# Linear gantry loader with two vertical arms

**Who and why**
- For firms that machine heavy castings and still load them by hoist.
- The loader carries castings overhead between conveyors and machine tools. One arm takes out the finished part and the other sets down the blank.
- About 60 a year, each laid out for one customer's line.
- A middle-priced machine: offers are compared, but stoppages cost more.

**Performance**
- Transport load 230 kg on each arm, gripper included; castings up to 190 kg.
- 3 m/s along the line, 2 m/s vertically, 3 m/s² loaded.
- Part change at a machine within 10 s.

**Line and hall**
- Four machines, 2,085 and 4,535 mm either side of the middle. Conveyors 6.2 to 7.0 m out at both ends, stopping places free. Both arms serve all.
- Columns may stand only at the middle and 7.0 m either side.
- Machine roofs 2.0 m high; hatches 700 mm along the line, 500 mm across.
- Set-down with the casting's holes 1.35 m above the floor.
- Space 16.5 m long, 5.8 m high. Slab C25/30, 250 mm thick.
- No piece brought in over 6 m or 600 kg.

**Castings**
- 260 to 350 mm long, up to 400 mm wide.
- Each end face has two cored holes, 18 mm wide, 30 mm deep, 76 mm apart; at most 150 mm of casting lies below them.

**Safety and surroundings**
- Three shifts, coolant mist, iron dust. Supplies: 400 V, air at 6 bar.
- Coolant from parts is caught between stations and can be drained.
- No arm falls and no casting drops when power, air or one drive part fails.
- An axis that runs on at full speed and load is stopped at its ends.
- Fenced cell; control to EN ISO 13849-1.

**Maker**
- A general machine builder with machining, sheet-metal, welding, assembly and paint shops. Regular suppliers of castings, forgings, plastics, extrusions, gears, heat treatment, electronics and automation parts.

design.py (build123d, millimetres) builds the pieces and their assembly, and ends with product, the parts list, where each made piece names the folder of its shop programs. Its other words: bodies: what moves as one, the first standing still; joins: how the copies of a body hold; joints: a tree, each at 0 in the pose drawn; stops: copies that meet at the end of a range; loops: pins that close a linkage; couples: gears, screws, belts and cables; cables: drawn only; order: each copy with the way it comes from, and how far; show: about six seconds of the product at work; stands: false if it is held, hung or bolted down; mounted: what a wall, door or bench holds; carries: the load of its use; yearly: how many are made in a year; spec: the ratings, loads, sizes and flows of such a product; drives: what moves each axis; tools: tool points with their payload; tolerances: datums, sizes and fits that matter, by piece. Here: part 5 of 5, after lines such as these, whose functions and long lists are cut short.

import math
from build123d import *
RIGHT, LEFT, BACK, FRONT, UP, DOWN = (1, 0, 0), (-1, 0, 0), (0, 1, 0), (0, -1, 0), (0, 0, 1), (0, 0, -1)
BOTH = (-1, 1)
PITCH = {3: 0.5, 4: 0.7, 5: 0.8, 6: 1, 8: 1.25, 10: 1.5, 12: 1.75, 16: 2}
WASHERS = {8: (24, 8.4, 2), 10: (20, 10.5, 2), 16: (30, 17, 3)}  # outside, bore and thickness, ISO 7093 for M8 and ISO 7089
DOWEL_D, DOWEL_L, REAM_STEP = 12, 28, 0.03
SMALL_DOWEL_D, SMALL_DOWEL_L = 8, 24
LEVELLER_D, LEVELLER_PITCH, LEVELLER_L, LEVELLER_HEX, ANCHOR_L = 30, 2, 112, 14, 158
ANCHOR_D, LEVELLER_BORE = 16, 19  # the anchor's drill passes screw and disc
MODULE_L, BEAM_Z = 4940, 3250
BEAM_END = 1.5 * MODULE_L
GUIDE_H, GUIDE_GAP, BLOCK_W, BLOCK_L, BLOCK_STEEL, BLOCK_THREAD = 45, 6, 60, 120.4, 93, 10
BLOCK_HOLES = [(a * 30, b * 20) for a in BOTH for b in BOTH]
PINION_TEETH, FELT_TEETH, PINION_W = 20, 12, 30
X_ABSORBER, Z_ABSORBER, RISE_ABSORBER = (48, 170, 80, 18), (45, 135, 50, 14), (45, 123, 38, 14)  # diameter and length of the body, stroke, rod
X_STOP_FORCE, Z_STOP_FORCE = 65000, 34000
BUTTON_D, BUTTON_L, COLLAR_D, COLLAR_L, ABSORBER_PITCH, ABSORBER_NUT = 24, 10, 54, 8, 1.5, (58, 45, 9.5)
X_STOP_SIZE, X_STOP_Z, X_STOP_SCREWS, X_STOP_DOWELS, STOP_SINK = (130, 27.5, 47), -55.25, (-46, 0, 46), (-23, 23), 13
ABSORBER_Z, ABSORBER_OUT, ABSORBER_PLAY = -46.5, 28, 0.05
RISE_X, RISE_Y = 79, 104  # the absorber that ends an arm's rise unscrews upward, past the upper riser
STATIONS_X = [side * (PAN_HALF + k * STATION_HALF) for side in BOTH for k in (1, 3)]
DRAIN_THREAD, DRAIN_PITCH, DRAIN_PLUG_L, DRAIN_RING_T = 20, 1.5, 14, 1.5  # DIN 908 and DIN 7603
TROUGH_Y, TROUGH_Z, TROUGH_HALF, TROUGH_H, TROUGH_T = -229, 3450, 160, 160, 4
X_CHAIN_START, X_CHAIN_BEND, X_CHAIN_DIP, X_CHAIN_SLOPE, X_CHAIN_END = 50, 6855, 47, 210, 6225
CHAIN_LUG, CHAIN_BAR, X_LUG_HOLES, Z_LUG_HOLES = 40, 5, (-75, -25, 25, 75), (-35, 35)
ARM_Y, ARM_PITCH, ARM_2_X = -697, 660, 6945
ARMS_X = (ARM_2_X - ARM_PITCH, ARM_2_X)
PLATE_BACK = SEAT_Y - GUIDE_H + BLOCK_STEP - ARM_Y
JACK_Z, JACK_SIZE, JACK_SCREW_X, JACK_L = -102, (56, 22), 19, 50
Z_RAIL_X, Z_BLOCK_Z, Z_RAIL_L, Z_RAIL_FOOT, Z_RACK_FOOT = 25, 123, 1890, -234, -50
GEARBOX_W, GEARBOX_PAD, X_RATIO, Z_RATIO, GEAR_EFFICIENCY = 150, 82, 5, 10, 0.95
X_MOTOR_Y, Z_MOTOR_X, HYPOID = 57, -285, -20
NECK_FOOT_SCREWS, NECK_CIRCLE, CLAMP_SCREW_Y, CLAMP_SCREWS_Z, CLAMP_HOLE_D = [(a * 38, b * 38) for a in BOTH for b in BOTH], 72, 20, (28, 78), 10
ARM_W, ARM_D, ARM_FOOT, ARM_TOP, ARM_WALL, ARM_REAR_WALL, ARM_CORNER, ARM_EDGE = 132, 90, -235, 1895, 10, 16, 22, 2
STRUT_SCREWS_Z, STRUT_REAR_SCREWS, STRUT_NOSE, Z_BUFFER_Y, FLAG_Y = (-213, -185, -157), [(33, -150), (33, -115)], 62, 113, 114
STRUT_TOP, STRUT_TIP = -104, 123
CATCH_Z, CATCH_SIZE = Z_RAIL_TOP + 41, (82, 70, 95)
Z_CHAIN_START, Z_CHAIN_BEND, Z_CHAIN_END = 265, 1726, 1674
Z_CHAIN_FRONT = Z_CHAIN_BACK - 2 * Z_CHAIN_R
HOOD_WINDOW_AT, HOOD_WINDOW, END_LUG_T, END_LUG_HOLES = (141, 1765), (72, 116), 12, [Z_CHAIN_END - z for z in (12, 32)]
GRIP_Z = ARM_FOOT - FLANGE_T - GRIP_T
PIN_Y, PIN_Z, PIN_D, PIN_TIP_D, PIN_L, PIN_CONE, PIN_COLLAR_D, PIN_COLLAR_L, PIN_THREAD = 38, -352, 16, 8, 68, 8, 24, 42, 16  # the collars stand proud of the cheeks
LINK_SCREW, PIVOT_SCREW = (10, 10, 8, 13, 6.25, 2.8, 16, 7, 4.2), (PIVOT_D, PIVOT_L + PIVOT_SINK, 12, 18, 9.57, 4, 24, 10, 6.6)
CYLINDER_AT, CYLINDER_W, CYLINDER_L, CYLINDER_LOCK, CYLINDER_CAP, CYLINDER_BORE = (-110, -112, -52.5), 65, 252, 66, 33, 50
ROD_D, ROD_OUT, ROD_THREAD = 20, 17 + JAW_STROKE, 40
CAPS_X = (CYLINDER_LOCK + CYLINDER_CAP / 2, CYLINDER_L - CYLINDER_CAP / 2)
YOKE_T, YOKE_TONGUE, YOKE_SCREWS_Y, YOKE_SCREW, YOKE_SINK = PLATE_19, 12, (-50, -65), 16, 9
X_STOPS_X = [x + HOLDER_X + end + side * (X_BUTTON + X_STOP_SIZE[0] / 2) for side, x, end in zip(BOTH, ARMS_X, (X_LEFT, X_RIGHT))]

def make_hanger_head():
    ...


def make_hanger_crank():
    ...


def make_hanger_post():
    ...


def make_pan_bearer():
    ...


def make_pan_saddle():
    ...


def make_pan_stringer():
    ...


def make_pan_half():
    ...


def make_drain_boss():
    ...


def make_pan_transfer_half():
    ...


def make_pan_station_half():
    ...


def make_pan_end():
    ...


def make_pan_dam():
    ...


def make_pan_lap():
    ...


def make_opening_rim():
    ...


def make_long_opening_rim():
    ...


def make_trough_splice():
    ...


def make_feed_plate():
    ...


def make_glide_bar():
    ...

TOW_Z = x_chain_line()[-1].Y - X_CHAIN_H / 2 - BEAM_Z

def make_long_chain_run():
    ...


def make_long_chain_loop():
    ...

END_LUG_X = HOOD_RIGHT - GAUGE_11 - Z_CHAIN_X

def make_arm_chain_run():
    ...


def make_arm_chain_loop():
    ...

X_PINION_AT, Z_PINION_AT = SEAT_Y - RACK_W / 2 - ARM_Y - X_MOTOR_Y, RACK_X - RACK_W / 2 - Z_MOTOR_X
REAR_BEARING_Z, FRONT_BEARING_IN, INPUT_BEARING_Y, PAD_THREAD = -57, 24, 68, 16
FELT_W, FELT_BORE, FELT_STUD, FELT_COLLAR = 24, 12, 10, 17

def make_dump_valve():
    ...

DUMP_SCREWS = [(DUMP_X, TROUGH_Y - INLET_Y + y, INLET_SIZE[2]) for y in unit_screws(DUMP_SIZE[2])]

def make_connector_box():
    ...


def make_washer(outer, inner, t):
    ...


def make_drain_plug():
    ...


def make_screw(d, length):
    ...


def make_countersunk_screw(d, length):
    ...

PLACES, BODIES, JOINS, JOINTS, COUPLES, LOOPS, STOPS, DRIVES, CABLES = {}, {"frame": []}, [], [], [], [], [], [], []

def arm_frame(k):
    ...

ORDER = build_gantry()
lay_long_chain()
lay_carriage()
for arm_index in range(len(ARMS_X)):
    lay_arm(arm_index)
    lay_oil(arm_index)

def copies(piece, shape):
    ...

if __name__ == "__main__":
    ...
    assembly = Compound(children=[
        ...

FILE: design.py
        *copies("Trough splice", make_trough_splice()),  # Trough splice
        *copies("Feed plate", make_feed_plate()),  # Feed plate
        *copies("Glide bar", make_glide_bar()),  # Glide bar
        *copies("Connector box", make_connector_box()),  # Connector box
        *copies("Dump valve", make_dump_valve()),  # Dump valve
        *copies("Long chain run", make_long_chain_run()),  # Long chain run
        *copies("Long chain loop", make_long_chain_loop()),  # Long chain loop
        *copies("Arm chain run", make_arm_chain_run()),  # Arm chain run
        *copies("Arm chain loop", make_arm_chain_loop()),  # Arm chain loop
        *copies("Hanger post", make_hanger_post()),  # Hanger post
        *copies("Hanger crank", make_hanger_crank()),  # Hanger crank
        *copies("Hanger head", make_hanger_head()),  # Hanger head
        *copies("Pan bearer", make_pan_bearer()),  # Pan bearer
        *copies("Pan saddle", make_pan_saddle()),  # Pan saddle
        *copies("Pan stringer", make_pan_stringer()),  # Pan stringer
        *copies("Pan end", make_pan_end()),  # Pan end
        *copies("Pan transfer half", make_pan_transfer_half()),  # Pan transfer half
        *copies("Pan dam", make_pan_dam()),  # Pan dam
        *copies("Long opening rim", make_long_opening_rim()),  # Long opening rim
        *copies("Pan station half", make_pan_station_half()),  # Pan station half
        *copies("Opening rim", make_opening_rim()),  # Opening rim
        *copies("Pan half", make_pan_half()),  # Pan half
        *copies("Drain boss", make_drain_boss()),  # Drain boss
        *copies("Drain ring", make_washer(24, 20.2, DRAIN_RING_T)),  # Drain ring
        *copies("Drain plug", make_drain_plug()),  # Drain plug
        *copies("Pan lap", make_pan_lap()),  # Pan lap
        *copies("Washer M8", make_washer(*WASHERS[8])),  # Washer M8
        *copies("Washer M10", make_washer(*WASHERS[10])),  # Washer M10
        *copies("Washer M16", make_washer(*WASHERS[16])),  # Washer M16
        *copies("Countersunk screw M10x25", make_countersunk_screw(10, 25)),  # Countersunk screw M10x25
        *copies("Countersunk screw M10x35", make_countersunk_screw(10, 35)),  # Countersunk screw M10x35
        *copies("Screw M3x8", make_screw(3, 8)),  # Screw M3x8
        *copies("Screw M4x50", make_screw(4, 50)),  # Screw M4x50
        *copies("Screw M5x12", make_screw(5, 12)),  # Screw M5x12
        *copies("Screw M5x16", make_screw(5, 16)),  # Screw M5x16
        *copies("Screw M5x30", make_screw(5, 30)),  # Screw M5x30
        *copies("Screw M5x55", make_screw(5, 55)),  # Screw M5x55
        *copies("Screw M6x8", make_screw(6, 8)),  # Screw M6x8
        *copies("Screw M6x10", make_screw(6, 10)),  # Screw M6x10
        *copies("Screw M6x12", make_screw(6, 12)),  # Screw M6x12
        *copies("Screw M6x14", make_screw(6, 14)),  # Screw M6x14
        *copies("Screw M6x16", make_screw(6, 16)),  # Screw M6x16
        *copies("Screw M6x20", make_screw(6, 20)),  # Screw M6x20
        *copies("Screw M6x25", make_screw(6, 25)),  # Screw M6x25
        *copies("Screw M6x30", make_screw(6, 30)),  # Screw M6x30
        *copies("Screw M6x45", make_screw(6, 45)),  # Screw M6x45
        *copies("Screw M8x16", make_screw(8, 16)),  # Screw M8x16
        *copies("Screw M8x25", make_screw(8, 25)),  # Screw M8x25
        *copies("Screw M8x30", make_screw(8, 30)),  # Screw M8x30
        *copies("Screw M8x35", make_screw(8, 35)),  # Screw M8x35
        *copies("Screw M8x45", make_screw(8, 45)),  # Screw M8x45
        *copies("Screw M10x20", make_screw(10, 20)),  # Screw M10x20
        *copies("Screw M10x30", make_screw(10, 30)),  # Screw M10x30
        *copies("Screw M10x35", make_screw(10, 35)),  # Screw M10x35
        *copies("Screw M10x45", make_screw(10, 45)),  # Screw M10x45
        *copies("Screw M10x80", make_screw(10, 80)),  # Screw M10x80
        *copies("Screw M10x90", make_screw(10, 90)),  # Screw M10x90
        *copies("Screw M10x110", make_screw(10, 110)),  # Screw M10x110
        *copies("Screw M12x40", make_screw(12, 40)),  # Screw M12x40
        *copies("Screw M12x50", make_screw(12, 50)),  # Screw M12x50
        *copies("Screw M12x70", make_screw(12, 70)),  # Screw M12x70
        *copies("Screw M12x120", make_screw(12, 120)),  # Screw M12x120
        *copies("Screw M16x40", make_screw(16, 40)),  # Screw M16x40
    ])

# ---------------------------------------------------------------- product

GREY, ORANGE, BLACK, BRIGHT = "#c9ccc8 paint", "#ee4f38 paint", "#36373b paint", "aluminium"
S355, S235, DC01, AL_6061, AL_6063 = "structural steel S355", "mild steel S235", "steel DC01", "aluminium 6061-T6", "aluminium 6063-T6"
MADE = [
    (S355, GREY, ["Foot plate", "Column tube", "Foot gusset", "Gusset cover", "Head plate", "Head brace", "Head upright", "Head rib",
                  "Left beam tube", "Middle beam tube", "Right beam tube", "Rail seat", "Rack seat", "Joint plate",
                  "Hanger head", "Hanger crank", "Hanger post", "Pan bearer", "Chain mast", "X stop"]),
    (S235, GREY, ["Pan saddle", "Pan stringer", "Trough bracket", "Bracket sleeve", "Trough splice", "Feed plate", "Tow arm", "Bridge stay", "Drain boss"]),
    (DC01, GREY, ["Pan half", "Pan station half", "Pan transfer half", "Pan end", "Pan dam", "Pan lap", "Opening rim", "Long opening rim"]),
    (AL_6063, GREY, ["Trough side"]),
    (AL_6063, ORANGE, ["Arm"]),
    (S355, ORANGE, ["Arm flange", "Stop strut", "Service post"]),
    (S235, ORANGE, ["Chain hood", "Sensor box lid"]),
    (AL_6061, ORANGE, ["Sensor box", "Drop stop"]),
    (AL_6061, BRIGHT, ["Left carriage plate", "Right carriage plate", "Guide riser", "Buffer holder", "Motor neck", "Motor plate", "Cylinder yoke", "Buffer anvil", "Cable bridge"]),
    (AL_6061, BLACK, ["Gearbox cheek", "Gripper plate"]),
    (S355, BLACK, ["Jaw top", "Jaw blade", "Jaw cheek", "Jaw rib", "Jaw lug"]),
    (S235, "zinc steel", ["Carriage tie", "Floor disc", "Pinion washer", "Jack block"]),
    (DC01, "zinc steel", ["Joint shim", "Zero pointer", "Zero mark"]),
    (DC01, "ground steel", ["Mesh shim"]),
    ("steel C45", "blackened steel", ["Centring lever", "Centring link", "Locating pin", "Locking pin", "Rod sleeve"]),
    ("phosphor bronze", "bronze", ["Lever bush"]),
    ("phenolic laminate", "black plastic", ["Glide bar"]),  # grows with heat as the aluminium trough does
    ("FR4", "green plastic", ["Sensor board"]),
    (S355, "steel", ["Joint bar"]),
]


def thread(d, start, way, length, male=False, pitch=None):
    return {"male": male, "d": d, "pitch": pitch or PITCH[d], "from": list(Vector(start)), "to": list(Vector(start) + Vector(way) * length)}


def bought(name, material, finish, grams, threads=()):
    return {"bought": name, "material": material, "finish": finish, "grams": grams, **({"threads": list(threads)} if threads else {})}


def shoulder_screw(grams, d, length, size, thread_l, neck, neck_l, *head):
    threads = [thread(size, (0, 0, -neck_l), DOWN, thread_l - neck_l, True)]
    return bought(f"shoulder screw {d} x {length}, M{size}, ISO 7379, 12.9", "alloy steel 12.9", "blackened steel", grams, threads)


def drive_pieces(kind, motor, gearbox, offset, pinion_at, grams):
    pad = [thread(8, (offset + x, GEARBOX_PAD, z), FRONT, PAD_THREAD) for x, z in NECK_FOOT_SCREWS]
    felt = f"felt lubricating pinion, module 3, 12 teeth, on its axle for the {kind} rack"
    return {
        f"Motor housing {kind}": bought(motor, "aluminium", "#46484d paint", grams[0]),
        f"Motor stator {kind}": bought(motor, "electrical steel", "copper", grams[1]),
        f"Motor rotor {kind}": bought(motor, "steel", "steel", grams[2]),
        f"Motor bearing {kind}": bought(motor, "bearing steel", "ground steel", 155),
        f"Motor brake {kind}": bought(motor, "steel", "blackened steel", 1600),
        f"Motor encoder {kind}": bought(motor, "aluminium", "black plastic", 120),
        f"Gearbox housing {kind}": bought(gearbox, "cast iron", BLACK, grams[3], pad),
        f"Gearbox output {kind}": bought(gearbox, "steel", "ground steel", grams[4], [thread(10, (0, 0, pinion_at + PINION_W / 2 - 0.5), DOWN, 22)]),
        f"Gearbox input {kind}": bought(gearbox, "steel", "ground steel", 380),
        f"Gearbox output bearing {kind}": bought(gearbox, "bearing steel", "ground steel", 270),
        f"Gearbox input bearing {kind}": bought(gearbox, "bearing steel", "ground steel", 80),
        f"Gearbox seal {kind}": bought(gearbox, "rubber NBR", "black rubber", 10),
        f"Felt pinion {kind}": bought(felt, "felt", "white felt", 10),
        f"Felt axle {kind}": bought(felt, "steel", "steel", 50, [thread(8, (0, 0, 0), DOWN, FELT_STUD, True)]),
    }


GUIDE = "profile rail and carriage 30, long, 47.3 kN, rails cut to order"
JAW_GUIDE = "roller profile rail and carriage 30, long, 48 kN, static pitching moment 1700 N m, with grease nipple"
CYLINDER = "side-tapped air cylinder 50 x 80 with rod lock, holding valve and two reed switches, 990 N pull at 6 bar"
LONG_CHAIN = "gliding energy chain, pitch 91, 270 x 64, radius 245, end brackets with strain relief"
ARM_CHAIN, CHAIN_BLACK = "energy chain, pitch 52, 116 x 40, radius 143, end brackets with strain relief and brass thread bushes", "#333336 plastic"
TERMINAL = "crimp ring terminal M8, yellow, 4-6 mm2"
RACK = "helical rack module 3, 29 x 29, hardened and ground, grade 6, cut to order"
Z_GEARBOX = "right-angle hypoid gearbox 10:1, 320 N m, splined output with a twin-disc 24 V spring brake 200 N m"
X_DAMPER = f"hydraulic safety shock absorber 48, stroke 80, 4300 J, {X_STOP_FORCE // 1000} kN"
Z_DAMPER = f"hydraulic safety shock absorber M45 x 1.5, stroke 50, 1360 J, {Z_STOP_FORCE // 1000} kN"
RISE_DAMPER = f"hydraulic safety shock absorber M45 x 1.5, stroke 38, 1050 J, {Z_STOP_FORCE // 1000} kN"
BLOCK_THREADS = [thread(8, (x, y, GUIDE_H), DOWN, BLOCK_THREAD) for x, y in BLOCK_HOLES]
PIECES = {
    **{name: {"folder": name.lower().replace(" ", "_"), "material": material, "finish": finish} for material, finish, names in MADE for name in names},
    **{name: {"bought": name.replace("Countersunk screw", "ISO10642").replace("Screw", "ISO4762")} for name in PLACES if "crew M" in name},
    **drive_pieces("X", "servo motor 400 V, 16 N m, 30 N m peak, 4500 rpm, with reinforced 24 V spring brake 28 N m and absolute safety encoder",
                   "right-angle bevel gearbox 5:1, 250 N m, splined output", 0, X_PINION_AT, (4500, 6500, 4800, 11500, 2900)),
    **drive_pieces("Z", "servo motor 400 V, 12 N m, 30 N m peak, 6000 rpm, with reinforced 24 V spring brake 28 N m and absolute safety encoder",
                   Z_GEARBOX, HYPOID, Z_PINION_AT, (3000, 4200, 3200, 15000, 4400)),
    "Gearbox brake Z": bought(Z_GEARBOX, "steel", "blackened steel", 5500),
    "Coupling": bought("bellows coupling 60 N m with clamp hubs, bores 25 and 32", "aluminium", "aluminium", 450),
    "Pinion": bought("helical pinion module 3, 20 teeth, hardened and ground, grade 6, spline bore DIN 5480 N32", "case-hardening steel 16MnCr5", "ground steel", 560),
    "Long rack": bought(RACK, "steel C45", "ground steel", 8600),
    "Short rack": bought(RACK, "steel C45", "ground steel", 5550),
    "Absorber body X": bought(X_DAMPER, "steel", "blackened steel", 1700),
    "Absorber plunger X": bought(X_DAMPER, "chromed steel C45", "chrome", 270),
    "Absorber body Z": bought(Z_DAMPER, "steel", "blackened steel", 1220, [thread(Z_ABSORBER[0], (0, 0, BUTTON_L + Z_ABSORBER[2]), UP, Z_ABSORBER[1], True, ABSORBER_PITCH)]),
    "Absorber plunger Z": bought(Z_DAMPER, "chromed steel C45", "chrome", 130),
    "Rise absorber body": bought(RISE_DAMPER, "steel", "blackened steel", 1120, [thread(RISE_ABSORBER[0], (0, 0, BUTTON_L + RISE_ABSORBER[2]), UP, RISE_ABSORBER[1], True, ABSORBER_PITCH)]),
    "Rise absorber plunger": bought(RISE_DAMPER, "chromed steel C45", "chrome", 115),
    "Absorber nut": bought("locking ring M45 x 1.5 for a shock absorber", "steel", "blackened steel", 75, [thread(Z_ABSORBER[0], (0, 0, 0), UP, ABSORBER_NUT[2], False, ABSORBER_PITCH)]),
    "X rail": bought(GUIDE, "bearing steel", "ground steel", 11040),

    "Short end rail": bought(GUIDE, "bearing steel", "ground steel", 3530),
    "Long end rail": bought(GUIDE, "bearing steel", "ground steel", 7510),
    "Z rail": bought(GUIDE, "bearing steel", "ground steel", 8450),
    "Guide block": bought(GUIDE, "bearing steel", "ground steel", 1160, BLOCK_THREADS),
    "Jaw rail": bought(JAW_GUIDE, "bearing steel", "ground steel", 940),
    "Jaw block": bought(JAW_GUIDE, "bearing steel", "ground steel", 1160, BLOCK_THREADS),
    "Cylinder barrel": bought(CYLINDER, "aluminium", "aluminium", 2000, [thread(6, (x, side * YOKE_SCREW, CYLINDER_W / 2), DOWN, 11) for x in CAPS_X for side in BOTH]),
    "Cylinder rod": bought(CYLINDER, "chromed steel C45", "chrome", 750, [thread(16, (-ROD_OUT, 0, 0), LEFT, ROD_THREAD, True, 1.5)]),
    "Rod nut": {"bought": "ISO10511 M16x1.5"},
    "Link screw": shoulder_screw(20.4, *LINK_SCREW),
    "Pivot screw": shoulder_screw(139.7, *PIVOT_SCREW),
    "Dowel": bought(f"hardened dowel pin ISO8734 {DOWEL_D} x {DOWEL_L}", "hardened steel", "ground steel", 24.7),
    "Small dowel": {"bought": f"ISO2338 {SMALL_DOWEL_D}x{SMALL_DOWEL_L}"},
    "Jack screw": {"bought": f"ISO4017 M8x{JACK_L}"},
    "Nut M8": {"bought": "ISO4032 M8"},
    "Washer M8": bought("large or penny washer ISO7093 M8, 24 x 2", "steel", "zinc steel", 6.2),
    "Washer M10": {"bought": "ISO7089 M10"},
    "Washer M16": {"bought": "ISO7089 M16"},
    "Floor anchor": bought("bonded anchor rod M16, 8.8, with mortar for an 18 mm hole 200 deep in concrete", "steel", "zinc steel", 250, [thread(ANCHOR_D, (0, 0, 0), DOWN, ANCHOR_L, True)]),
    "Nut M12": {"bought": "ISO4032 M12"},
    "Nut M16": {"bought": "ISO4032 M16"},
    "Levelling screw": bought("hollow levelling screw M30 x 2, 8.8, for an M16 anchor", "steel", "zinc steel", 350, [thread(LEVELLER_D, (0, 0, 0), UP, LEVELLER_L - LEVELLER_HEX, True, LEVELLER_PITCH)]),
    "Lock nut": bought("thin lock nut M30 x 2, 46 across flats", "steel", "zinc steel", 125, [thread(LEVELLER_D, (0, 0, 0), UP, LEVELLER_D / 2, False, LEVELLER_PITCH)]),
    "Long chain run": bought(LONG_CHAIN, "PA6-GF30", CHAIN_BLACK, 24500),
    "Long chain loop": bought(LONG_CHAIN, "PA6-GF30", CHAIN_BLACK, 5500),
    "Arm chain run": bought(ARM_CHAIN, "PA6-GF30", CHAIN_BLACK, 2330, [thread(6, (x, PLATE_BACK, Z_CHAIN_START - CHAIN_LUG / 2), FRONT, CHAIN_BAR) for x in Z_LUG_HOLES]),
    "Arm chain loop": bought(ARM_CHAIN, "PA6-GF30", CHAIN_BLACK, 270, [thread(6, (END_LUG_X, Z_CHAIN_FRONT, z), LEFT, END_LUG_T) for z in END_LUG_HOLES]),
    "Connector box": bought("connector box IP65: six M23 sockets, three M12 sockets, earth stud, cable entry frame", "aluminium", GREY, 3200, [thread(5, p, DOWN, 10) for p in DUMP_SCREWS]),
    "Dump valve": bought("monitored shut-off and dump valve G1/2 with soft start and pressure switch, 24 V DC 4 W", "aluminium", "aluminium", 1200),
    "Cable clamp": bought("two-tier strain relief block for ten lines", "PA6", "dark grey plastic", 80),
    "Oil distributor": bought("piston distributor for oil, eight metered outlets for 4 mm tube", "aluminium", "aluminium", 70),
    "Valve block": bought("valve block 5/3, exhaust centre, with two coils, pressure switch and three sensor inputs, IO-Link, 24 V DC 3 W, IP65", "aluminium", "aluminium", 800),
    "Input output module": bought("fieldbus input and output module with IO-Link ports and two safe brake outputs, 24 V DC 9 A, IP67", "PBT", "dark grey plastic", 420),
    "Lubricator": bought("lubricator with tank and two outlets, 24 V DC 7 W", "PA6", "light grey plastic", 650),
    "Proximity switch": bought("inductive proximity switch, 10 mm, PNP, 24 V DC", "PBT", "#ee5a30 plastic", 45),
    "Cable gland": bought("cable gland M12 x 1.5 for 3.5 to 7 mm", "PA6", "dark grey plastic", 5, [thread(12, (0, 0, 0), DOWN, 8, True, 1.5)]),
    "Lid seal": bought("self-adhesive closed-cell NBR foam strip 3 x 3", "foam", "black rubber", 0.5),
    "Sealing washer": {"bought": "NYLON M5"},
    "Hose grommet": bought("push-in rubber edge liner for a slot 18 x 96", "rubber NBR", "black rubber", 6),
    "Mast grommet": bought("push-in rubber edge liner for a slot 30 x 88", "rubber NBR", "black rubber", 6),
    "Lead grommet": bought("push-in rubber cable bush for a 13 mm hole", "rubber NBR", "black rubber", 2),
    "Earth terminal": bought(TERMINAL, "copper, tinned", "tin", 2.19),
    "Terminal sheath": bought(TERMINAL, "pvc", "yellow plastic", 0.19),
    "Earth washer": {"bought": "ISO7089 M8"},
    "Drain plug": bought("screw plug DIN908 M20x1.5, steel, hexagon socket 10", S235, "zinc steel", 42, [thread(DRAIN_THREAD, (0, 0, 0), DOWN, DRAIN_PLUG_L, True, DRAIN_PITCH)]),
    "Drain ring": bought("flat sealing ring DIN 7603 20 x 24 x 1.5, copper, for M20", "copper", "copper", 2),
    "Board spacer": bought("spacer sleeve 6 x 3.2 x 3", "PA6", "white plastic", 0.1),
}

PAYLOAD = 190
PICK, PUT_DOWN, DIP, GRIP = STATIONS_X[-1] - ARMS_X[0], STATIONS_X[0] - ARMS_X[1], 1300, 60

product = {
    "name": "Linear gantry loader with two vertical arms",
    "yearly": 60,
    "pieces": PIECES,
    "bodies": BODIES,
    "joins": JOINS,
    "joints": JOINTS,
    "stops": STOPS,
    "loops": LOOPS,
    "couples": COUPLES,
    "drives": DRIVES,
    # The transport load of 230 kg is taken for each arm, with 40 kg of it allowed for the gripper.
    # The part hangs by form fit on four pins in its cored holes.
    "tools": [{"on": f"Gripper plate-{k + 1}", "at": [x, ARM_Y, BEAM_Z + GRIP_Z - GUIDE_H + PIN_Z], "payload_kg": PAYLOAD} for k, x in enumerate(ARMS_X)],
    "carries": [{"on": [f"Locating pin-{4 * k + n + 1}" for n in range(4)], "newtons": round(9.81 * PAYLOAD)} for k in range(len(ARMS_X))],
    # Electrics. The controller stands in a cabinet of its own; all lines end at the connector box on the middle column.
    # Rails:  560 V DC link, from 3 x 400 V fused at 32 A: three servo drives of 18 A, 36 A peak.
    #         24 V DC, fused at 10 A, brake supply, switched by each drive's brake output: 1.1 A a brake.
    #         24 V DC, fused at 4 A, sensor supply, and 24 V DC, fused at 8 A, actuator supply through the safety relay, both in one
    #         cable 5 x 1.5 with earth: the module and sensors take 0.5 A; valves, lubricator and the two gearbox brakes (2 A each) 4.7 A.
    #         Air at 6 bar, through the dump valve: two hoses of 10 mm, one for each valve block.
    # Earth: 6 mm2 from the connector box to the column's head, and through the long chain to the carriage. The arms carry 24 V only.
    # Motors X, Z1, Z2 (15 A, 32 A peak) and their brakes: drives X, Z1, Z2; a cable 4 x 4 + 2 x 1.5 each, with earth and an M23 plug.
    # Encoders X, Z1, Z2: the same drives' encoder inputs; a feedback cable each, which also carries the winding's thermistor.
    #         The drives watch place and speed safely: toward each end the speed allowed falls to what the brake alone can stop.
    # Input and output module: the controller's fieldbus, by the bus cable. Two ports serve the valve blocks, one the lubricator,
    #         and two safe outputs the brakes in the Z gearboxes, a signal cable each.
    # Gripper valves: two coils on each valve block; four tubes of 6 mm lead to the two cylinders, whose rod locks open while either
    #         tube has pressure. A coil is on only while the jaws move. Once reed and pressure switch report the grip, the valve
    #         goes to its centre and vents both tubes: the rod locks shut, and a part is carried on them, not on air.
    # Reed switches "open" and "gripped": their leads plug into the sensor board; the signal cable takes both to the valve block's inputs.
    #         The board's two lamps serve for setting the switches, with the lid off.
    # Proximity switch "arm up", which frees the X axis: its lead goes to the valve block's third input.
    # Dump valve and its pressure switch: the safety relay, by a signal cable to the connector box.
    # The stop buttons and guard doors belong to the cell. The cabinet's safety relay at once cuts the valves' supply and the dump
    #         valve, so the rod locks shut; the drives brake under power (stop category 1), then lose their torque, and all brakes drop. No fans.
    "cables": CABLES,
    "order": ORDER,
    "show": [
        {"move": {"Z2": -DIP}, "seconds": 0.8},  # arm 2 takes a blank from the conveyor
        {"move": {"grip 2": GRIP}, "seconds": 0.5},
        {"move": {"Z2": 0}, "seconds": 0.8},
        {"move": {"X": PICK}, "seconds": 0.8},  # arm 1 takes the finished part out of the first machine
        {"move": {"Z1": -DIP}, "seconds": 0.8},
        {"move": {"grip 1": GRIP}, "seconds": 0.5},
        {"move": {"Z1": 0}, "seconds": 0.8},
        {"move": {"X": PUT_DOWN}, "seconds": 2.8},  # arm 2 loads the third machine
        {"move": {"Z2": -DIP}, "seconds": 0.8},
        {"move": {"grip 2": 0}, "seconds": 0.5},
    ],
    # Anchored to the floor of a fenced cell. The racks and pinions are open, 3.2 m up and out of reach.
    "stands": False,
    "mounted": [f"{piece}-{n + 1}" for piece in ("Floor anchor", "Floor disc") for n in range(len(PLACES[piece]))],
    # A strut's dowel holes are reamed with the strut screwed to its arm; its own are then opened to the easy fit.
    "tolerances": {"together": [["Stop strut", "Arm"]]},
    "spec": {
        "grams": 3900000,
        "size": [2 * BEAM_END, None, BEAM_Z + ARM_TOP],
        "volts": 400,
        # The shock absorbers' force on their stops, and the long chain's pull in an emergency stop
        "loads": [{"on": "Drop stop-1", "newtons": Z_STOP_FORCE, "way": UP, "at": list(arm_frame(0).position + Vector(Z_RAIL_X, Z_BUFFER_Y, CATCH_Z))},
                  {"on": "X stop-2", "newtons": X_STOP_FORCE, "way": RIGHT, "at": [X_STOPS_X[1] - X_STOP_SIZE[0] / 2, ARM_Y + PLATE_BACK + ABSORBER_OUT, BEAM_Z + ABSORBER_Z]},
                  {"on": "Stop strut-1", "newtons": Z_STOP_FORCE, "way": DOWN, "at": list(arm_frame(0).position + Vector(RISE_X, RISE_Y, STRUT_TOP))},
                  {"on": "Tow arm-1", "newtons": 400, "way": RIGHT, "at": [X_CHAIN_END - CHAIN_LUG / 2, TROUGH_Y, BEAM_Z + TOW_Z]}],
    },
}
